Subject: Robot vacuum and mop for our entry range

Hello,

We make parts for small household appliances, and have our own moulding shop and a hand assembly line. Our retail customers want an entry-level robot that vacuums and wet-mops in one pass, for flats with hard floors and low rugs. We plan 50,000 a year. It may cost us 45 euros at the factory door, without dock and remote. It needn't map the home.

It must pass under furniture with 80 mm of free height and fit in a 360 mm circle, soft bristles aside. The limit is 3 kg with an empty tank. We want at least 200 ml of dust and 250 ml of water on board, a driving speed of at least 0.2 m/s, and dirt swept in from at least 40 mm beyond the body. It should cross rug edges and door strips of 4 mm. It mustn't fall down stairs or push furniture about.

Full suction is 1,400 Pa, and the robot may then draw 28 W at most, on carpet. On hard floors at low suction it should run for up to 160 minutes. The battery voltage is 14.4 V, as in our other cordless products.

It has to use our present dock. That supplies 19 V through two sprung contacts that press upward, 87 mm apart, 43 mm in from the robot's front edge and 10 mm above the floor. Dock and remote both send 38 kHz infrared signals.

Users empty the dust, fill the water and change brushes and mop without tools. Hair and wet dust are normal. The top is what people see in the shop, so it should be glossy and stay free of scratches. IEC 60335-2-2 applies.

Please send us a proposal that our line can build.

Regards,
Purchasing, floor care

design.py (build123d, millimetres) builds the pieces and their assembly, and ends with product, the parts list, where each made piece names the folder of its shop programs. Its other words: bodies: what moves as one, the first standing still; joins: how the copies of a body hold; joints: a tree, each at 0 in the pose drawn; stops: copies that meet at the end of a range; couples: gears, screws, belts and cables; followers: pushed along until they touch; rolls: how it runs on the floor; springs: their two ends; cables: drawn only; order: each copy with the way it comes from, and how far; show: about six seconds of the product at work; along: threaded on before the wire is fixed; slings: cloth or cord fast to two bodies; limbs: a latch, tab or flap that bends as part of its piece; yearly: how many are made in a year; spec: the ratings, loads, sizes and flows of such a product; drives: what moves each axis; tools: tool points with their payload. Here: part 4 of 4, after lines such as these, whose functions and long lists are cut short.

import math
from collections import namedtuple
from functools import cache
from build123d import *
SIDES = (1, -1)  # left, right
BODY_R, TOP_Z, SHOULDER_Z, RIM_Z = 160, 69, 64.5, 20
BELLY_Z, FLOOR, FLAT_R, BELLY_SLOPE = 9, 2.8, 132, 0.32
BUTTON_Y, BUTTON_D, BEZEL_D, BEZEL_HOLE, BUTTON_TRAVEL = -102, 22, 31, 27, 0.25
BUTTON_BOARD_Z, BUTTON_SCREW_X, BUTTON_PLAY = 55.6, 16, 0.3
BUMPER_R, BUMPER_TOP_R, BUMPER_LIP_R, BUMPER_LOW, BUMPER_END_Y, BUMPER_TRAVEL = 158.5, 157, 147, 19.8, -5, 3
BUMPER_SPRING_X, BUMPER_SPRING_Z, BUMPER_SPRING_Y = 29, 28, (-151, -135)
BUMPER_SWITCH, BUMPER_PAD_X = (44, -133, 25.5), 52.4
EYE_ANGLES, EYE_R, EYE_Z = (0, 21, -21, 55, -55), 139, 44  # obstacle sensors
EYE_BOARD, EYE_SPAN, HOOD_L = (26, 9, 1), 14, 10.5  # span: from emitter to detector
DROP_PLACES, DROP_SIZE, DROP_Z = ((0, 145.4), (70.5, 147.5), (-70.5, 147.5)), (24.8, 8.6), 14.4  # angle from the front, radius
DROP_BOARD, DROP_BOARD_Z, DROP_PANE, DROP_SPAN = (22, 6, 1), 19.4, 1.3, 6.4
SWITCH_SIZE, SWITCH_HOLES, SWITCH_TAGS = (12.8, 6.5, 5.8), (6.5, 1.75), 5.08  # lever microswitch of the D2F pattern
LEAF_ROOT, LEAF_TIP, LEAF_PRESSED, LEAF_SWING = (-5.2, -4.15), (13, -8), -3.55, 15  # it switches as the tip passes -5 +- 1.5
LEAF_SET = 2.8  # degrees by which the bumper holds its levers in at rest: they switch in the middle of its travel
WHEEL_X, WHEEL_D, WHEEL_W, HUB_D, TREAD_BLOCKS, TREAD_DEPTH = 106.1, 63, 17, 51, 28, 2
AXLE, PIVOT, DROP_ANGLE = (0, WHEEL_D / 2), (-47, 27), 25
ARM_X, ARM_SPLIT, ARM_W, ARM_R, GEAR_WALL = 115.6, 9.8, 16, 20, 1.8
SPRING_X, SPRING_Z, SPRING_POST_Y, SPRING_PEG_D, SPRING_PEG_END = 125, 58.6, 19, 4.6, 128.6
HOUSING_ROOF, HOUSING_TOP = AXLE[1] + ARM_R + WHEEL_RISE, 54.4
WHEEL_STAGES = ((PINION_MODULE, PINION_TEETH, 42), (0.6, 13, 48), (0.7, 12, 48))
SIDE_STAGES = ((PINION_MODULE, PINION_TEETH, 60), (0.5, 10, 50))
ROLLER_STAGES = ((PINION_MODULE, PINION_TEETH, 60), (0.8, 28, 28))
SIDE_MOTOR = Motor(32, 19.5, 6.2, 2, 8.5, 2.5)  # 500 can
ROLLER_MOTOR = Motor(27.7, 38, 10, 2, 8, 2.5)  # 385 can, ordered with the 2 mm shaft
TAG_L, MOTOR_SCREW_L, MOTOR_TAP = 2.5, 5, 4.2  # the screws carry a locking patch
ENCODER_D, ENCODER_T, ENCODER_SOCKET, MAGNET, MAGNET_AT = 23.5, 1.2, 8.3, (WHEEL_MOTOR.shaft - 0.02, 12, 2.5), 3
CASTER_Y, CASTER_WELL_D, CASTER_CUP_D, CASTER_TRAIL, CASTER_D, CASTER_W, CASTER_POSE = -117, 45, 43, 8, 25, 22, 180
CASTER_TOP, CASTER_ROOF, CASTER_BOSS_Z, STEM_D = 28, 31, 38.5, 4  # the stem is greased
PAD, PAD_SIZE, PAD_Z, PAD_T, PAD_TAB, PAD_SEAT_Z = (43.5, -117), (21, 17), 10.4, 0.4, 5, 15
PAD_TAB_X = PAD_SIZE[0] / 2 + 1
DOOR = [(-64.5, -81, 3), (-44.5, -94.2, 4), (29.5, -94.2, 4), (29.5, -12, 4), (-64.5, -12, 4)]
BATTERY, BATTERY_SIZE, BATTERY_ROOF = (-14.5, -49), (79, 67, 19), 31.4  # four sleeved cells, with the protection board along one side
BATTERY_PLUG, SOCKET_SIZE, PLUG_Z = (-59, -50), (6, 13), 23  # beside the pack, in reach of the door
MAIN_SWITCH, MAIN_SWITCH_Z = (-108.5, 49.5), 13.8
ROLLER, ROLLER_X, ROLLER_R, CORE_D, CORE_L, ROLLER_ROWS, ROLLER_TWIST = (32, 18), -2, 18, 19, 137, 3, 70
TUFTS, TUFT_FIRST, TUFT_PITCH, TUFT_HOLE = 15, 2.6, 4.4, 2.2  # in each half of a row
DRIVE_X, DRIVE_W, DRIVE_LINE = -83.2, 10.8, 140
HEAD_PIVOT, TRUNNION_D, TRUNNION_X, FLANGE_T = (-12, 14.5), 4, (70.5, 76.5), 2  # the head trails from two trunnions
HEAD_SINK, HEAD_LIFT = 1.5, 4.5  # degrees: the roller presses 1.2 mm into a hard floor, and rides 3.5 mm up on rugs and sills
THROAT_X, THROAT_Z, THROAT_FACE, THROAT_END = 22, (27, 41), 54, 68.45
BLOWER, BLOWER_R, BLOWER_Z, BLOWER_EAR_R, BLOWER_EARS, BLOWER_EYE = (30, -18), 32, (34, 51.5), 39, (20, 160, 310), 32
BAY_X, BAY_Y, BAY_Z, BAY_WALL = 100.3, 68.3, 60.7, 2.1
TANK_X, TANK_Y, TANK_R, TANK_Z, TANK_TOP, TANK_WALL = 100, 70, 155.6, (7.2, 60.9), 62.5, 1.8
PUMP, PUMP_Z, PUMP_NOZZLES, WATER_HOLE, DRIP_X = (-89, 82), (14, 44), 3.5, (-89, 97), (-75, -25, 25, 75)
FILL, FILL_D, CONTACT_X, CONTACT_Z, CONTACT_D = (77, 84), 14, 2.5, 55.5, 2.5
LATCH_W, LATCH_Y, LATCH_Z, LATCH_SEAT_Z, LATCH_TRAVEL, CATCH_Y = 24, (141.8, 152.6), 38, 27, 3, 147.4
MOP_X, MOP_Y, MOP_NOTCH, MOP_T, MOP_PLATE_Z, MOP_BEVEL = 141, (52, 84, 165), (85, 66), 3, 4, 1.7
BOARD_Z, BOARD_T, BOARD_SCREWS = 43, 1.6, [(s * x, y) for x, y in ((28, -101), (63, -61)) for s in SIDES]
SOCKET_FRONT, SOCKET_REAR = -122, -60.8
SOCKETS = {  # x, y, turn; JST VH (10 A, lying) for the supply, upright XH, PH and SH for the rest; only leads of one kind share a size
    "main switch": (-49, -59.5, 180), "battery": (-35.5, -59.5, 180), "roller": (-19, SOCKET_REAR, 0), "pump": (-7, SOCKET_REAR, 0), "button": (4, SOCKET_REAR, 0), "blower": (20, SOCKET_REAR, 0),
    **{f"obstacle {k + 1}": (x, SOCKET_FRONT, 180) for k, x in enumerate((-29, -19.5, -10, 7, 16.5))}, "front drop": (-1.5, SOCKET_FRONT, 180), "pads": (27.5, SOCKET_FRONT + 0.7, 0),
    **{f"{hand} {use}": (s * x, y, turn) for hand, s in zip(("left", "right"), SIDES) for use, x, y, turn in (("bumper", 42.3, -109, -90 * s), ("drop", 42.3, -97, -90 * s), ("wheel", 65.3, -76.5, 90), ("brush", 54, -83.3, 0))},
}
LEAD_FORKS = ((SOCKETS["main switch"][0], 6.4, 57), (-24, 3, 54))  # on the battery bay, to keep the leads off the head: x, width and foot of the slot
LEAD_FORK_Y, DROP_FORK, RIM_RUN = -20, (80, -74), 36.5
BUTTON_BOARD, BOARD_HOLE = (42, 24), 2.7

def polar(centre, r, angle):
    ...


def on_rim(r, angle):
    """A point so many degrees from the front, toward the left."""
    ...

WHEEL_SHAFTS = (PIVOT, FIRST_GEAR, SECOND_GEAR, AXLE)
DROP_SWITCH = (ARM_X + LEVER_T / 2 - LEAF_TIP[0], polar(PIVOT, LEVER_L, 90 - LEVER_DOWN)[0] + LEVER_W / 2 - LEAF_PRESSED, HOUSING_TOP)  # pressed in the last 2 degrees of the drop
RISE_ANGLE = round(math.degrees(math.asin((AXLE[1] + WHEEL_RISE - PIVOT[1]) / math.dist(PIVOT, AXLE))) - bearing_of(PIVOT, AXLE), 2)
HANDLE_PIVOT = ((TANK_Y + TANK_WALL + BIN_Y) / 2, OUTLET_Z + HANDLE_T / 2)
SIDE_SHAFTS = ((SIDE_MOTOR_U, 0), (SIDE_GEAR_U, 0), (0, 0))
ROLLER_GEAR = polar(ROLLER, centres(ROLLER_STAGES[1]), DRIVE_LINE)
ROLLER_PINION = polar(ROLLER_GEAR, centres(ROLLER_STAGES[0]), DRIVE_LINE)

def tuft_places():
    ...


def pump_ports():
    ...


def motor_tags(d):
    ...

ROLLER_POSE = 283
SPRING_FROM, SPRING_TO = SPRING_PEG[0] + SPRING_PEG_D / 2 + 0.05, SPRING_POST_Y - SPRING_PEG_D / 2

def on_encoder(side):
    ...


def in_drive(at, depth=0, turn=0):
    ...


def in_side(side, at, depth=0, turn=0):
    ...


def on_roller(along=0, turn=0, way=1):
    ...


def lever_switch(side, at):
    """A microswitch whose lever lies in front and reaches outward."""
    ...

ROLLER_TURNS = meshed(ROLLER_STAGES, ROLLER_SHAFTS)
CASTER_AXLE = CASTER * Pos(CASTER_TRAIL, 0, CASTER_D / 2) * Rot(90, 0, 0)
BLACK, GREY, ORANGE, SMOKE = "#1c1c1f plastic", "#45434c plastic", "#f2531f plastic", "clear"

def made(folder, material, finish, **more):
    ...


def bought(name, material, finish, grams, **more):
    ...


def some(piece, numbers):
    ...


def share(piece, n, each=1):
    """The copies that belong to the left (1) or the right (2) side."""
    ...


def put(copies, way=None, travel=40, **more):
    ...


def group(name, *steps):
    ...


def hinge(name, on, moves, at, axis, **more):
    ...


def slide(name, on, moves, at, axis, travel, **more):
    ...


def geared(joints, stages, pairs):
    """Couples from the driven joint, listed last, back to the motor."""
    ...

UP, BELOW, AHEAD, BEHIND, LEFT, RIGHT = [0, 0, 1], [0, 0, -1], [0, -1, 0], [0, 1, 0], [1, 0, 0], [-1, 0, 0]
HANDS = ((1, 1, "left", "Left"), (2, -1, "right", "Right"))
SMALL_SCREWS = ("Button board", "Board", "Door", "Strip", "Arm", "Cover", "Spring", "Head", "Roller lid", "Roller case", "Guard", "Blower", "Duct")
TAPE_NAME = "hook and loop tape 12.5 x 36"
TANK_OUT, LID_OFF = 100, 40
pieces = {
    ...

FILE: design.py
    **{f"{use} contact{part}": bought(name, material, finish, 0.2) for use, name in (("Spring", "two-pole spring pin connector 1 A"), ("Tank", "two-pole target connector 1 A"))
       for part, material, finish in ((" block", "PBT", "black plastic"), ("", "brass", "brass"))},
    **{piece: made(piece.lower().replace(" ", "_"), "ABS", SMOKE) for piece in ("Tank", "Tank cover", "Tank lid")},
    "Filter frame": made("filter_frame", "ABS", GREY),
    "Filter handle": made("filter_handle", "acetal (POM)", ORANGE),
    **{f"{use} seal": made(f"{use.lower()}_seal", "foam", "dark grey foam") for use in ("Filter", "Element")},
    "Lid seal": bought("self-adhesive foam strip 3 x 2, 290 long", "foam", "dark grey foam", 0.2),
    "Mesh filter": made("mesh_filter", "fabric", "white fabric"),
    "Sponge filter": made("sponge_filter", "foam", "black foam"),
    "Pleated filter": bought("pleated EPA filter element 105 x 52 x 5.6", "paper", "white paper", 7),
    "Inlet flap": made("inlet_flap", "rubber NR", "black rubber"),
    "Fill plug": made("fill_plug", "silicone", "#f2531f rubber"),
    "Tank latch": made("tank_latch", "ABS", ORANGE),
    "Latch spring": made("latch_spring", "stainless steel 304", "steel"),
    "Pump": bought("diaphragm water pump 5 V 0.5 W with its motor", "PP", "white plastic", 16),
    "Pump tube": bought("silicone tube 3 x 5", "silicone", "clear", 0.1),
    "Mop plate": made("mop_plate", "ABS", BLACK),
    **{f"{half} tape": bought(TAPE_NAME, "fabric", "white fabric", 0.15) for half in ("Hook", "Loop")},
    "Mop pad": made("mop_pad", "fabric", "#9cc8ea fabric"),
    "Mop binding": bought("knitted edge binding, 800 long", "fabric", "#b4cdf2 fabric", 3),
    **{f"{use} screw": {"bought": "TAPPING 2.2x6.5", "finish": "blackened steel"} for use in SMALL_SCREWS},
    "Side case screw": {"bought": "TAPPING 2.2x9.5"},
    **{f"{use} screw": {"bought": "TAPPING 2.9x9.5", "finish": "blackened steel"} for use in ("Shell", "Housing")},
    **{f"{use} switch screw": {"bought": "TAPPING 2x10"} for use in ("Bumper", "Wheel")},
    "Spring washer": {"bought": "ISO7089 M2.5"},
    **{f"{use} washer": bought("DIN 9021 washer 2.7 x 8 x 0.8", "steel", "zinc steel", 0.3) for use in ("Blower", "Head")},
}

FILTERS = ["Mesh filter-1", "Sponge filter-1", "Pleated filter-1"]
ROLLER_TUFTS = some("Roller tuft", 2 * TUFTS * ROLLER_ROWS)
bodies = {
    "frame": ["Chassis-1"],
    "bumper": ["Bumper-1", "Window-1", "Bumper band-1", "Left strip-1", "Right strip-1", *some("Strip screw", 8)],
    "button": ["Button-1", "Tact plunger-1"],
    "caster": ["Caster cup-1", "Caster stem-1", "Caster clip-1", "Caster pin-1"],
    "caster roller": ["Caster hub-1", "Caster tyre-1"],
    "head": ["Roller housing-1", "Roller gear case-1", "Roller gear lid-1", *some("Roller lid screw", 3), *some("Roller case screw", 2), "Roller motor-1", *some("Roller motor screw", 2), "Roller gear pin-1",
             "Drive bearing outer-1", "Idle bearing outer-1", "Bearing block-1", "Roller guard-1", "Guard strip-1", "Guard lip-1", *some("Guard screw", 4)],
    "roller": ["Roller core-1", *some("Roller cap", 2), *some("Roller blade", 3), *ROLLER_TUFTS, "Roller pin-1", "Idle bearing inner-1", "Roller output gear-1", "Drive bearing inner-1"],
    "roller gear": ["Roller cluster gear-1"],
    "roller rotor": ["Roller motor shaft-1", "Roller pinion-1"],
    "impeller": ["Blower impeller-1"],
    "tank": ["Tank-1", "Tank cover-1", "Filter frame-1", "Filter seal-1", "Element seal-1", *FILTERS, "Inlet flap-1", "Fill plug-1", "Latch spring-1", "Pump-1", *some("Pump tube", 2), "Tank contact block-1", *some("Tank contact", 2), "Mop plate-1", *some("Hook tape", 6), *some("Loop tape", 6), "Mop pad-1", "Mop binding-1"],
    "latch": ["Tank latch-1"],
    "lid": ["Tank lid-1", "Lid seal-1"],
    "handle": ["Filter handle-1"],
}
joins = [
    *[[tape, piece, "glue"] for tape in some("Foam tape", 4) for piece in ("Top shell-1", "Top plate-1")],
    ["Bezel-1", "Top plate-1", "glue"], ["Tact switch-1", "Button board-1", "solder"], ["Button-1", "Tact plunger-1", "rests"],
    *[[board, "Top shell-1", "glue"] for board in some("Obstacle sensor board", 5)], *[[f"Sensor hood-{n}", f"Obstacle sensor board-{n}", "glue"] for n in range(1, 6)],
    *[[f"{piece}-{n}", f"Drop sensor window-{n}", "glue"] for piece in ("Drop sensor board", "Sensor baffle") for n in (1, 2, 3)], *[[window, "Chassis-1", "glue"] for window in some("Drop sensor window", 3)],
    *[[contact, "Chassis-1", "stake"] for contact in some("Charging pad", 2)],
    ["Main switch-1", "Chassis-1", "snap"], ["Switch boot-1", "Main switch-1", "press"],
    ["Battery foam-1", "Chassis-1", "glue"], ["Battery socket-1", "Chassis-1", "snap"], ["Battery plug-1", "Battery socket-1", "press"],
    ["Window-1", "Bumper-1", "glue"], ["Bumper band-1", "Bumper-1", "glue"],
    ["Caster stem-1", "Caster cup-1", "press"], ["Caster pin-1", "Caster cup-1", "snap"], ["Caster clip-1", "Caster stem-1", "snap"], ["Caster tyre-1", "Caster hub-1", "press"],
    ["Roller pinion-1", "Roller motor shaft-1", "press"], ["Roller gear pin-1", "Roller gear case-1", "press"],
    ["Drive bearing outer-1", "Roller gear case-1", "press"], ["Drive bearing inner-1", "Roller output gear-1", "press"],
    ["Idle bearing outer-1", "Bearing block-1", "press"], ["Idle bearing inner-1", "Roller pin-1", "press"], ["Roller pin-1", "Roller cap-1", "press"],
    *[[piece, "Roller core-1", "glue"] for piece in some("Roller cap", 2) + some("Roller blade", 3)], *[[tuft, "Roller core-1", "press"] for tuft in ROLLER_TUFTS],
    ["Roller guard-1", "Roller housing-1", "snap"], ["Throat plate-1", "Chassis-1", "glue"], *[["Throat boot-1", piece, "glue"] for piece in ("Throat plate-1", "Roller housing-1")],
    *[[ring, "Blower-1", "snap"] for ring in some("Grommet", 3)], ["Blower gasket-1", "Blower-1", "glue"],
    ["Inlet gasket-1", "Throat plate-1", "glue"], ["Outlet gasket-1", "Air duct-1", "glue"], ["Spring contact block-1", "Chassis-1", "glue"],
    ["Duct lid-1", "Air duct-1", "weld"], ["Tank cover-1", "Tank-1", "weld"], ["Mop plate-1", "Tank-1", "weld"],  # ultrasonic; the ridges that melt aren't drawn
    ["Inlet flap-1", "Tank-1", "glue"], ["Fill plug-1", "Tank cover-1", "press"],
    ["Filter seal-1", "Filter frame-1", "glue"], ["Element seal-1", "Pleated filter-1", "glue"], ["Lid seal-1", "Tank lid-1", "glue"],
    *[[tube, other, "press"] for tube in some("Pump tube", 2) for other in ("Tank-1", "Pump-1")], ["Tank contact block-1", "Tank-1", "glue"],
    *[[tape, "Mop plate-1", "glue"] for tape in some("Hook tape", 6)], *[[patch, "Mop pad-1", "sew"] for patch in (*some("Loop tape", 6), "Mop binding-1")],
]
joints = [
    slide("bumper", "frame", "bumper", (0, -BUMPER_R, BUMPER_SPRING_Z), BEHIND, BUMPER_TRAVEL),
    slide("button", "frame", "button", (0, BUTTON_Y, TOP_Z), BELOW, BUTTON_TRAVEL, range=[-BUTTON_PLAY, BUTTON_TRAVEL], holds_by=["Tact switch-1", "Tact plunger-1"]),  # in its free play the button leaves the plunger
    hinge("caster swivel", "frame", "caster", (0, CASTER_Y, CASTER_ROOF), UP),
    hinge("caster roller", "caster", "caster roller", CASTER_AXLE.position, BEHIND),
    hinge("head", "frame", "head", (0, *HEAD_PIVOT), LEFT, range=[-HEAD_SINK, HEAD_LIFT], holds_by="load", lifted=True),  # the floor moves it
    hinge("roller", "head", "roller", (ROLLER_X, *ROLLER), LEFT),
    hinge("roller gear", "head", "roller gear", (DRIVE_X - 5, *ROLLER_GEAR), LEFT),
    hinge("roller rotor", "head", "roller rotor", (DRIVE_X, *ROLLER_PINION), LEFT),
    hinge("blower", "frame", "impeller", (*BLOWER, BLOWER_Z[0] + 5), UP),
    slide("tank", "frame", "tank", (0, TANK_Y, BAY_Z), BEHIND, TANK_OUT, comes_out=True, after={"tank latch": LATCH_TRAVEL}),
    slide("tank latch", "tank", "latch", (0, CATCH_Y, LATCH_Z), BELOW, LATCH_TRAVEL),
    slide("tank lid", "tank", "lid", (0, HANDLE_PIVOT[0], TANK_TOP), UP, LID_OFF, loose=True, after={"tank latch": LATCH_TRAVEL, "tank": TANK_OUT}),  # the squeezed foam holds it
    hinge("filter handle", "tank", "handle", (0, *HANDLE_PIVOT), LEFT, slack=True, after={"tank latch": LATCH_TRAVEL, "tank": TANK_OUT, "tank lid": LID_OFF}),
]
couples = geared(("roller rotor", "roller gear", "roller"), ROLLER_STAGES, (("Roller pinion-1", "Roller cluster gear-1"), ("Roller cluster gear-1", "Roller output gear-1")))
drives = [
    {"joint": "roller", "by": ["Roller motor-1", "Roller motor shaft-1"], "rated": 0.04, "peak": 0.09, "speed": 7500},
    {"joint": "blower", "by": ["Blower-1", "Blower impeller-1"], "rated": 0.005, "peak": 0.01, "speed": 90000},
]
stops = [
    {"joint": "bumper", "at": 0, "between": ["Left strip-1", "Chassis-1"]}, {"joint": "bumper", "at": BUMPER_TRAVEL, "between": ["Left strip-1", "Chassis-1"]},
    {"joint": "button", "at": -BUTTON_PLAY, "between": ["Button-1", "Top shell-1"]}, {"joint": "button", "at": BUTTON_TRAVEL, "between": ["Tact plunger-1", "Tact switch-1"]},
    {"joint": "tank latch", "at": 0, "between": ["Tank latch-1", "Tank cover-1"]}, {"joint": "tank latch", "at": LATCH_TRAVEL, "between": ["Tank latch-1", "Tank-1"]},
    {"joint": "head", "at": -HEAD_SINK, "between": ["Roller housing-1", "Chassis-1"]}, {"joint": "head", "at": HEAD_LIFT, "between": ["Roller housing-1", "Head washer-3"]},
]
springs = [{"copy": "Latch spring-1", "from": ["tank", [0, CATCH_Y, LATCH_SEAT_Z]], "to": ["latch", [0, CATCH_Y, LATCH_Z]]}]
followers, wheel_steps, side_steps = [], [], []

for n, s, hand, Hand in HANDS:
    one = lambda *names: [f"{piece}-{n}" for piece in names]
    arm, lid, housing, out, inward = f"{Hand} arm-1", f"{Hand} arm lid-1", f"{Hand} wheel housing-1", [s, 0, 0], [-s, 0, 0]
    pins, bushes, tufts = share("Wheel gear pin", n, 2), share("Axle bush", n, 2), share("Bristle tuft", n, 3)
    wheel_train = [f"{hand} {part}" for part in ("wheel rotor", "first gear", "second gear", "wheel")]
    side_train = [f"{hand} {part}" for part in ("brush rotor", "brush gear", "brush")]
    bodies[f"{hand} arm"] = [arm, lid, *one("Wheel motor", "Encoder board"), *share("Wheel motor screw", n, 2), *share("Arm screw", n, 3), *one("Spring washer", "Spring screw"), *pins, *bushes]
    bodies.update(zip(wheel_train, (one("Wheel motor shaft", "Wheel pinion", "Encoder magnet"), one("First gear"), one("Second gear"), one("Axle gear", "Axle", "Wheel hub", "Tyre", "Axle clip"))))
    bodies.update(zip(side_train, (one("Side motor shaft", "Side pinion"), one("Side gear"), one("Brush gear", "Brush hub", "Felt washer") + tufts)))
    joins += [[piece, arm, "press"] for piece in pins + bushes] + [[piece, *one("Brush hub"), "overmould"] for piece in tufts]
    joins += [[*one(a, b), how] for a, b, how in (("Wheel pinion", "Wheel motor shaft", "press"), ("Side pinion", "Side motor shaft", "press"), ("Tyre", "Wheel hub", "press"), ("Axle clip", "Axle", "snap"),
                                                  ("Side gear pin", "Side gear case", "press"), ("Brush bush", "Side gear case", "press"), ("Brush hub", "Brush gear", "snap"),
                                                  ("Encoder board", "Wheel motor", "solder"), ("Encoder magnet", "Wheel motor shaft", "press"))]
    joints += [hinge(f"{hand} suspension", "frame", f"{hand} arm", (s * WHEEL_X, *PIVOT), RIGHT, range=[-RISE_ANGLE, DROP_ANGLE], lifted=True)]
    joints += [hinge(name, f"{hand} arm", name, (s * (ARM_X + 2), *at), LEFT) for name, at in zip(wheel_train, WHEEL_SHAFTS)]
    joints += [hinge(name, "frame", name, in_side(s, at, 7).position, UP) for name, at in zip(side_train, SIDE_SHAFTS)]
    couples += geared(wheel_train, WHEEL_STAGES, (one("Wheel pinion", "First gear"), one("First gear", "Second gear"), one("Second gear", "Axle gear")))
    couples += geared(side_train, SIDE_STAGES, (one("Side pinion", "Side gear"), one("Side gear", "Brush gear")))
    drives += [{"joint": f"{hand} wheel", "by": one("Wheel motor", "Wheel motor shaft"), "rated": 0.22, "peak": 0.6, "speed": 474},
               {"joint": f"{hand} brush", "by": one("Side motor", "Side motor shaft"), "rated": 0.035, "peak": 0.1, "speed": 900}]
    stops += [{"joint": f"{hand} suspension", "at": at, "between": [arm, housing]} for at in (-RISE_ANGLE, DROP_ANGLE)]
    springs += [{"copy": f"Wheel spring-{n}", "from": [f"{hand} arm", [s * SPRING_X, SPRING_FROM, SPRING_Z]], "to": ["frame", [s * SPRING_X, SPRING_TO, SPRING_Z]]},
                {"copy": f"Bumper spring-{n}", "from": ["bumper", [s * BUMPER_SPRING_X, BUMPER_SPRING_Y[0], BUMPER_SPRING_Z]], "to": ["frame", [s * BUMPER_SPRING_X, BUMPER_SPRING_Y[1], BUMPER_SPRING_Z]]}]
    for use, at, pusher, held in (("Bumper", BUMPER_SWITCH, "Bumper-1", LEAF_SET), ("Wheel", DROP_SWITCH, arm, 0)):
        name, (lever, switch) = f"{hand} {use.lower()} switch", one(f"{use} switch lever", f"{use} switch")
        bodies[name] = [lever]
        joints += [hinge(name, "frame", name, (lever_switch(s, at) * Pos(*LEAF_ROOT, SWITCH_SIZE[2] / 2)).position, (0, 0, s), range=[-held, LEAF_SWING - held])]
        stops += [{"joint": name, "at": end, "between": [lever, switch]} for end in (-held, LEAF_SWING - held)]
        followers += [{"joint": name, "between": [lever, pusher], "toward": -1}]  # the switch's own spring returns it
    wheel_steps += [
        group(f"{hand} wheel module", put(arm), put(bushes[0], inward), put([bushes[1], *pins], out), put(one("Wheel motor", "Wheel motor shaft"), inward, 50), put(share("Wheel motor screw", n, 2), out),
              *[put(copy, out) for copy in one("Wheel pinion", "First gear", "Second gear", "Axle gear", "Axle")], put(lid, out), put(share("Arm screw", n, 3), out),
              *[put(copy, inward) for copy in one("Encoder board", "Encoder magnet")],
              group(f"{hand} tyred wheel", put(one("Wheel hub")), put(one("Tyre"), out)), put(f"@{hand} tyred wheel", inward), put(one("Axle clip"), path=[[0, 0, -s * 5], [-s * 20, 0, 0]])),
        put(f"{Hand} cover-1", BELOW), put(share("Cover screw", n, 4), BELOW), put(f"@{hand} wheel module", UP, 80), put(housing, UP, 60), put(share("Housing screw", n, 3), UP),
        put(one("Wheel switch", "Wheel switch lever"), UP), put(one("Wheel switch screw"), UP), put(one("Wheel spring"), UP), put(one("Spring washer"), out), put(one("Spring screw"), out)]
    side_steps += [
        group(f"{hand} side drive", put(one("Side gear case")), *[put(copy, UP) for copy in one("Brush bush", "Side gear pin", "Brush gear", "Side gear")],
              group(f"{hand} side motor", put(one("Side gear lid")), put(one("Side motor", "Side motor shaft"), UP), put(share("Side motor screw", n, 2), BELOW), put(one("Side pinion"), BELOW)), put(f"@{hand} side motor", UP)),
        put(f"@{hand} side drive", UP, 60), put(share("Side case screw", n, 2), UP)]


def off_roller(turn):
    return [0, *polar((0, 0), 1, ROLLER_TURNS[2] + ROLLER_POSE + turn)]


order = [
    put("Chassis-1"), put(some("Charging pad", 2), BELOW),
    *[put(some(piece, 3), UP) for piece in ("Drop sensor window", "Sensor baffle", "Drop sensor board")],
    put("Main switch-1", BELOW), put("Switch boot-1", BELOW), put("Battery socket-1", UP), put(["Spring contact block-1", *some("Spring contact", 2)], UP),
    *wheel_steps, *side_steps,
    group("roller head", put("Roller housing-1"),
          group("roller drive", put("Roller gear case-1"), put(["Drive bearing outer-1", "Drive bearing inner-1"], RIGHT), put(["Roller motor-1", "Roller motor shaft-1"], LEFT), put(some("Roller motor screw", 2), RIGHT),
                *[put(copy, RIGHT) for copy in ("Roller pinion-1", "Roller gear pin-1", "Roller cluster gear-1", "Roller output gear-1", "Roller gear lid-1")], put(some("Roller lid screw", 3), RIGHT)),
          put("@roller drive", RIGHT, 60), put(some("Roller case screw", 2), RIGHT)),
    put("@roller head", UP, 70), put(some("Head washer", 4), path=[[0, 0, 0.5], [0, -2, 0], [0, 0, 45]]), put(some("Head screw", 4), UP),
    group("throat", put("Throat plate-1"), put("Throat boot-1", AHEAD), put("Inlet gasket-1", BEHIND)), put("@throat", UP, 50),
    group("blower", put(["Blower-1", "Blower impeller-1"]), put(some("Grommet", 3), UP), put("Blower gasket-1", UP)), put("@blower", UP), put(some("Blower washer", 3), UP), put(some("Blower screw", 3), UP),
    group("caster", put("Caster cup-1"), put("Caster stem-1", BELOW), group("caster wheel", put("Caster hub-1"), put("Caster tyre-1", AHEAD), put("Caster pin-1", AHEAD)), put("@caster wheel", BELOW)),
    put("@caster", BELOW, 50), put("Caster clip-1", path=[[0, 6, 0], [0, 0, 30]]),
    *[put([f"Bumper switch-{n}", f"Bumper switch lever-{n}"], UP) for n in (1, 2)], put(some("Bumper switch screw", 2), UP),
    put("Main board-1", UP), put(some("Board screw", 4), UP), put(some("Bumper spring", 2), UP),
    group("tank", put("Tank-1"), put("Inlet flap-1", path=[[0, 10, 0], [0, 0, 45]]), put(some("Pump tube", 2), UP, 60), put("Pump-1", UP, 60), put(["Tank contact block-1", *some("Tank contact", 2)], UP), put("Latch spring-1", UP), put("Tank latch-1", UP),
          put("Tank cover-1", UP), put("Mop plate-1", BELOW),
          group("filter", put("Filter frame-1"), put("Filter seal-1", BELOW), *[put(copy, UP) for copy in FILTERS[:2]], group("element", put(FILTERS[2]), put("Element seal-1", UP)), put("@element", UP), put("Filter handle-1", UP)), put("@filter", UP),
          group("lid", put("Tank lid-1"), put("Lid seal-1", BELOW)), put("@lid", UP), put("Fill plug-1", UP)),
    put("@tank", BEHIND, 120),
    group("top", put("Top shell-1"), put("Button-1", BELOW),
          *[step for n, angle in enumerate(EYE_ANGLES, 1) for step in (group(f"obstacle sensor {n}", put(f"Obstacle sensor board-{n}"), put(f"Sensor hood-{n}", [*on_rim(1, angle), 0])), put(f"@obstacle sensor {n}", BELOW))],
          group("duct", put("Air duct-1"), put("Duct lid-1", UP), put("Outlet gasket-1", BEHIND)), put("@duct", BELOW), put(some("Duct screw", 2), BELOW),
          group("button board", put("Button board-1"), put(["Tact switch-1", "Tact plunger-1"], UP)), put("@button board", BELOW), put(some("Button board screw", 2), BELOW)),
    put("@top", UP, 60), put(some("Shell screw", 8), BELOW, 60),
    group("bumper", put("Bumper-1"), put("Window-1", AHEAD, 170), put("Bumper band-1", AHEAD, 170)), put("@bumper", AHEAD, 170),
    put("Left strip-1", BELOW), put("Right strip-1", BELOW), put(some("Strip screw", 8), BELOW),
    put("Battery foam-1", BELOW), put("Battery plug-1", BELOW), put("Battery-1", BELOW),
    put("Battery door-1", path=[[0, -0.6, -0.2], [0, 0, -30]], turn={"at": [0, DOOR[3][1], BELLY_Z], "axis": LEFT, "angle": 25}), put(some("Door screw", 2), BELOW),
    group("brush roller", put("Roller core-1"), put("Roller cap-1", LEFT), put("Roller cap-2", RIGHT),
          *[put(ROLLER_TUFTS[k:k + 2], list(Plane(on_roller(0, ROLLER_POSE) * place).z_dir), 15) for k, place in enumerate(tuft_places()) if k % 2 == 0],
          *[put(f"Roller blade-{k + 1}", off_roller(k * 360 / ROLLER_ROWS)) for k in range(ROLLER_ROWS)], put("Roller pin-1", LEFT),
          group("idle end", put("Bearing block-1"), put(["Idle bearing outer-1", "Idle bearing inner-1"], RIGHT)), put("@idle end", LEFT)),
    put("@brush roller", path=[[4.1, 0, 0], [0, 0, -50]]),
    group("guard", put("Roller guard-1"), put("Guard lip-1", BELOW), put("Guard strip-1", BELOW), put(some("Guard screw", 4), BELOW)), put("@guard", path=[[0, 0.7, -1.5], [0, 0, -40]]),
    put(some("Foam tape", 4), UP), put("Top plate-1", UP), put("Bezel-1", UP),
    group("mop", put("Mop pad-1"), put("Mop binding-1", UP), *[put([f"Loop tape-{n}", f"Hook tape-{n}"], UP) for n in range(1, 7)]), put("@mop", BELOW),
    put(some("Felt washer", 2), BELOW),
    *[step for n, _, hand, _ in HANDS for step in (group(f"{hand} side brush", put(share("Bristle tuft", n, 3)), put(f"Brush hub-{n}", UP)), put(f"@{hand} side brush", BELOW))],
]

def cable(d, colour, *corners, start="frame", end="frame"):
    """Straight runs between the corners, each bent at a little over three diameters."""
    points = [Vector(p) for p in corners]
    ways = [(b - a).normalized() for a, b in zip(points, points[1:])]
    through = [(points[0], ways[0])]
    for corner, before, after in zip(points[1:], ways, ways[1:]):
        back = 3.2 * d * math.tan(math.radians(before.get_angle(after)) / 2)
        through += [(corner - before * back, before), (corner + after * back, after)]
    through.append((points[-1], ways[-1]))
    on = [start] * (len(through) - 2) + [end] * 2
    return {"d": d, "finish": f"{colour} rubber", "through": [[body, [round(v, 2) for v in at], [round(v, 3) for v in way]] for body, (at, way) in zip(on, through)]}


def twin(d, trunk, *tails, **bodies):
    """A red and a black lead side by side, which part for their terminals."""
    beside = lambda s: [Vector(p) + Vector(s * d, s * d, 0) * 0.55 for p in trunk]
    return [cable(d, colour, *beside(s), *tail, **bodies) for colour, s, tail in zip(("red", "black"), SIDES, tails)]


def flat(cores, *corners, **bodies):
    """A flat cable, core by core."""
    colours = ("red", "black", "white", "yellow", "blue")[:cores]
    return [cable(FLAT, colour, *[Vector(p) + Vector(1, 1, 0) * 0.72 * FLAT * (k - (cores - 1) / 2) for p in corners], **bodies) for k, colour in enumerate(colours)]

def plug(name, z, along=0):
    """Out of a socket of the main board, up to height z."""
    at = polar(SOCKETS[name], along, SOCKETS[name][2])
    return [(*at, BOARD_Z + BOARD_T), (*at, z)]


def at_height(z, *points):
    return [(*p[:2], z) for p in points]


def tags(place, can):
    """The tips of a motor's two solder tags."""
    return [(place * Pos(*at, -can.length - TAG_L)).position for at in motor_tags(can.d)]


# Rails, all from the main board:
#   14.4 V, 2.5 Ah pack (0.75 A at low suction on a hard floor, 2 A at full power, 4.7 A with every drive at its peak) -> 7 A plug in the battery bay -> 10 A socket -> 5 A fuse -> main switch, which cuts every drive; 0.75 mm2 leads, the pack's thermistor on a third
#   19 V from the dock -> two pads -> BQ24650 charger, 16.6 V and 0.6 A, which works without the controller and so wakes a flat pack
#   5 V 2 A step-down -> pump, buzzer;  3.3 V 0.8 A regulator -> controller, encoders, sensors, button board
# Loads (the 12 V motors are pulsed down from the pack's voltage):
#   wheel motors: a DRV8870 bridge each, limited to 0.7 A, which is the drive's peak and what its last gears bear; a five-core flat cable runs to the encoder board on the motor's tags; the wheel switch has two leads to the same plug
#   roller motor (1.5 A peak, two AO3400A) and side motors (0.4 A, one each): a switch, a shunt to an analogue input, and two leads each;  pump (0.1 A, through the spring contacts): an AO3400A and two leads
#   blower (0.9 A in the full-power mode; in the others the controller holds it at low suction, 0.2 A): its own driver; four-core flat cable with supply, PWM and speed signal
#   three drop sensors: a three-core flat cable each;  five obstacle sensors, each with a receiver for dock and remote: five cores each; all eight have pulsed emitters and an analogue input
#   bumper switches: two leads each;  button board: four-core flat cable
# There is no brake and no stop button: the drop sensors, the wheel switches and a stall stop the robot.
# The leads of the pack and those to the top shell have 80 mm of folded slack for unplugging, and a sensor's flat cable is drawn as one core
LEAD, THICK_LEAD, FLAT, SUPPLY_PITCH = 1.2, 1.8, 1, 3.96
SUPPLY_RUN, LOW_RUN, MID_RUN, HIGH_RUN, TOP_RUN = 49, 54.5, 56.8, 58.9, 60.5  # heights at which the leads are dressed
PACK_LEADS, PACK_END = ((THICK_LEAD, "black", 1), (FLAT, "white", 0), (THICK_LEAD, "red", -1)), (BATTERY[0] - BATTERY_SIZE[0] / 2 + 3, BATTERY[1] + BATTERY_SIZE[1] / 2 - 5)
cables = [
    *[cable(d, colour, *at_height(SUPPLY_RUN, (x, SOCKETS["battery"][1]), (x, -30 + 2 * k)), *at_height(SUPPLY_RUN - 4 + 2 * k, (BATTERY_PLUG[0] - 2, -30 + 2 * k), (BATTERY_PLUG[0], y)), (BATTERY_PLUG[0], y, BATTERY_ROOF + 3.5))
      for d, colour, k in PACK_LEADS for x, y in [(SOCKETS["battery"][0] + k * SUPPLY_PITCH, BATTERY_PLUG[1] - k * SUPPLY_PITCH)]],
    *[cable(d, colour, (BATTERY_PLUG[0], y, PLUG_Z), *at_height(PLUG_Z - 8 - 2 * k, (BATTERY_PLUG[0], y), (BATTERY_PLUG[0], PACK_END[1]), PACK_END)) for d, colour, k in PACK_LEADS for y in [BATTERY_PLUG[1] - k * SUPPLY_PITCH]],
    *[cable(THICK_LEAD, colour, *at_height(SUPPLY_RUN, (x, SOCKETS["main switch"][1]), (x, -40)), *at_height(TOP_RUN - 0.3, (x, -26), (x, tag[1]), tag), (*tag, MAIN_SWITCH_Z + 17.1))
      for colour, s in zip(("red", "black"), SIDES) for x, tag in [(SOCKETS["main switch"][0] + s * SUPPLY_PITCH / 2, (MAIN_SWITCH[0] - s * 3.5, MAIN_SWITCH[1] + s))]],
    *twin(LEAD, plug("roller", LOW_RUN) + [(-33, -30, LOW_RUN), (-33, -20, LOW_RUN)], *[[tag + (10, 0, 0), tag] for tag in tags(in_drive(ROLLER_PINION, 0, DRIVE_LINE), ROLLER_MOTOR)], end="head"),
    *twin(FLAT, plug("pump", MID_RUN) + at_height(MID_RUN, (LEAD_FORKS[1][0], -30), (LEAD_FORKS[1][0], 40)), *[at_height(CONTACT_Z, (PUMP[0] - s * CONTACT_X, 55 + 2 * s), (PUMP[0] - s * CONTACT_X, BAY_Y - 4)) for s in SIDES]),
    *twin(FLAT, [], *[[(x, TANK_Y + 4, CONTACT_Z), (x, PUMP[1], CONTACT_Z), (x, PUMP[1], PUMP_Z[1])] for x in (PUMP[0] - CONTACT_X, PUMP[0] + CONTACT_X)], start="tank", end="tank"),
    *flat(4, *plug("blower", MID_RUN), *at_height(MID_RUN, (69, -36), (69, BLOWER[1])), *at_height(BLOWER_Z[0] + 1, (69, BLOWER[1]), (BLOWER[0] + BLOWER_R - 1, BLOWER[1]))),
    *flat(4, *plug("button", HIGH_RUN - 0.4), (0, BUTTON_Y + 22, HIGH_RUN - 0.4), (0, BUTTON_Y + BUTTON_BOARD[1] / 2 - 2.5, HIGH_RUN - 0.4)),
]
for k, angle in enumerate(sorted(EYE_ANGLES)):
    back, pin = on_rim(EYE_R - 10, angle), plug(f"obstacle {k + 1}", TOP_RUN)
    round_button = [(math.copysign(42, angle), SOCKET_FRONT + 3, TOP_RUN)] * (abs(angle) > 30)
    cables.append(cable(FLAT, "grey", *at_height(EYE_Z, on_rim(EYE_R - EYE_BOARD[2], angle), back), (*back, TOP_RUN), *round_button, *pin[::-1]))
for (angle, r), place in zip(DROP_PLACES, ("front", "left", "right")):
    s, at, pin = math.copysign(1, angle), on_rim(r, angle), plug(f"{place} drop", MID_RUN)
    run = [(s * x, y) for x, y in ((138, -62), (128, -69), (100, DROP_FORK[1]), (DROP_FORK[0] - 7, DROP_FORK[1]))] if angle else [(pin[0][0] - 3, -130)]
    cables.append(cable(FLAT, "grey", (*at, DROP_BOARD_Z + DROP_BOARD[2]), *at_height(RIM_RUN, at, *run), (*run[-1], MID_RUN), *pin[::-1]))
for _, s, hand, _ in HANDS:
    encoder = (on_encoder(s) * Pos(0, -ENCODER_SOCKET, ENCODER_T + 1)).position
    loop, pad_tab, pin = encoder - (s * 10, 0, 0), (s * (PAD[0] - PAD_TAB_X + 1.5), PAD[1]), plug("pads", LOW_RUN, s)
    cables += [
        *flat(5, *plug(f"{hand} wheel", LOW_RUN, -2), (loop.X, loop.Y, LOW_RUN), loop, encoder, end=f"{hand} arm"),
        *twin(FLAT, plug(f"{hand} wheel", TOP_RUN - 0.3, 5) + [(s * 88, DROP_SWITCH[1] + 5, TOP_RUN - 0.3)],
              *[[(s * (x - 4), DROP_SWITCH[1] + 5 + 0.55 * k, TOP_RUN - 0.3), (s * x, DROP_SWITCH[1] + 5, HOUSING_TOP + 3.2)] for k in SIDES for x in [DROP_SWITCH[0] + k * SWITCH_TAGS]]),
        *twin(FLAT, plug(f"{hand} brush", HIGH_RUN) + [(s * 66, -94, HIGH_RUN)], *[[(tag.X, tag.Y, HIGH_RUN), tag] for tag in tags(in_side(s, SIDE_SHAFTS[0]), SIDE_MOTOR)]),
        *twin(FLAT, plug(f"{hand} bumper", LOW_RUN) + [(s * 48, -117.5, z) for z in (LOW_RUN, 39)],
              *[at_height(BUMPER_SWITCH[2] + 2.9, (s * BUMPER_SWITCH[0] + k * SWITCH_TAGS, -118), (s * BUMPER_SWITCH[0] + k * SWITCH_TAGS, BUMPER_SWITCH[1] + 6)) for k in SIDES]),
        cable(LEAD, "red" if s > 0 else "black", *pin, *[(pin[0][0], -129.5, z) for z in (LOW_RUN, RIM_RUN)], (*pad_tab, RIM_RUN), (*pad_tab, PAD_SEAT_Z + PAD_T)),
    ]


def cleaning(turns):
    return {"left brush": -360 * turns, "right brush": 360 * turns, "roller": 1080 * turns, "blower": 2880 * turns}


product = {
    "name": "Robot vacuum cleaner and mop",
    "yearly": 50000,
    "pieces": pieces,
    "bodies": bodies,
    "joins": joins,
    "joints": joints,
    "stops": stops,
    "couples": couples,
    "drives": drives,
    "tools": [{"on": "Tank-1", "at": [0, 108, 33], "payload_kg": 0.35}],
    "springs": springs,
    "followers": followers,
    "slings": [["Throat boot-1", "frame", "head"]],  # the bellows is fast to both, and its fold opens
    "limbs": [{"name": "inlet flap", "of": "Inlet flap-1", "box": [[-THROAT_X - 3, 0, -1], [THROAT_X + 3, 20, 1.5]], "at": [0, TANK_Y + TANK_WALL + 0.45, THROAT_Z[1]], "axis": LEFT, "range": [0, 60]}],
    "rolls": {"along": AHEAD, "wheels": [["left wheel", "Tyre-1"], ["right wheel", "Tyre-2"]]},
    "cables": cables,
    "order": order,
    "show": [
        {"move": {"button": BUTTON_TRAVEL}, "seconds": 0.2},
        {"move": {"button": 0, "caster swivel": -90, "inlet flap": 60, **cleaning(0.5)}, "seconds": 0.5},
        {"move": {"roll": 400, "caster roller": 1800, **cleaning(4)}, "seconds": 2.2, "steady": True},
        {"move": {"bumper": BUMPER_TRAVEL, **cleaning(4.5)}, "seconds": 0.3},
        {"move": {"bumper": 0, "roll": 200, "caster swivel": 90, "caster roller": 2700, **cleaning(7)}, "seconds": 1.5},
        {"move": {"left suspension": DROP_ANGLE, "right suspension": DROP_ANGLE, "head": HEAD_LIFT, "inlet flap": 0}, "seconds": 0.5},
        {"move": {"left suspension": 0, "right suspension": 0, "head": 0, "tank latch": LATCH_TRAVEL}, "seconds": 0.4},
        {"move": {"tank": TANK_OUT}, "seconds": 0.7},
        {"move": {"tank lid": LID_OFF}, "seconds": 0.3},
        {"move": {"filter handle": 90}, "seconds": 0.3},
    ],
    # The watts are the most that it takes, at full power on carpet; the hours are its longest run, at low suction on a hard floor.
    "spec": {"size": [None, None, 70], "grams": 2700, "volts": 14.4, "watts": 28, "run_hours": 2.67,
             "flows": [{"of": "air", "bar": 0.014, "in": [0, THROAT_FACE - 2, sum(THROAT_Z) / 2], "out": [BLOWER[0] - 34, BLOWER[1] - 22, sum(BLOWER_Z) / 2], "open": {"inlet flap": 60}},
                       {"of": "water", "bar": 0.2, "in": [*WATER_HOLE, TANK_Z[0] + 1], "out": [DRIP_X[0], pump_ports()[1][1], MOP_PLATE_Z + 0.8], "bore": 1.2}]},
}
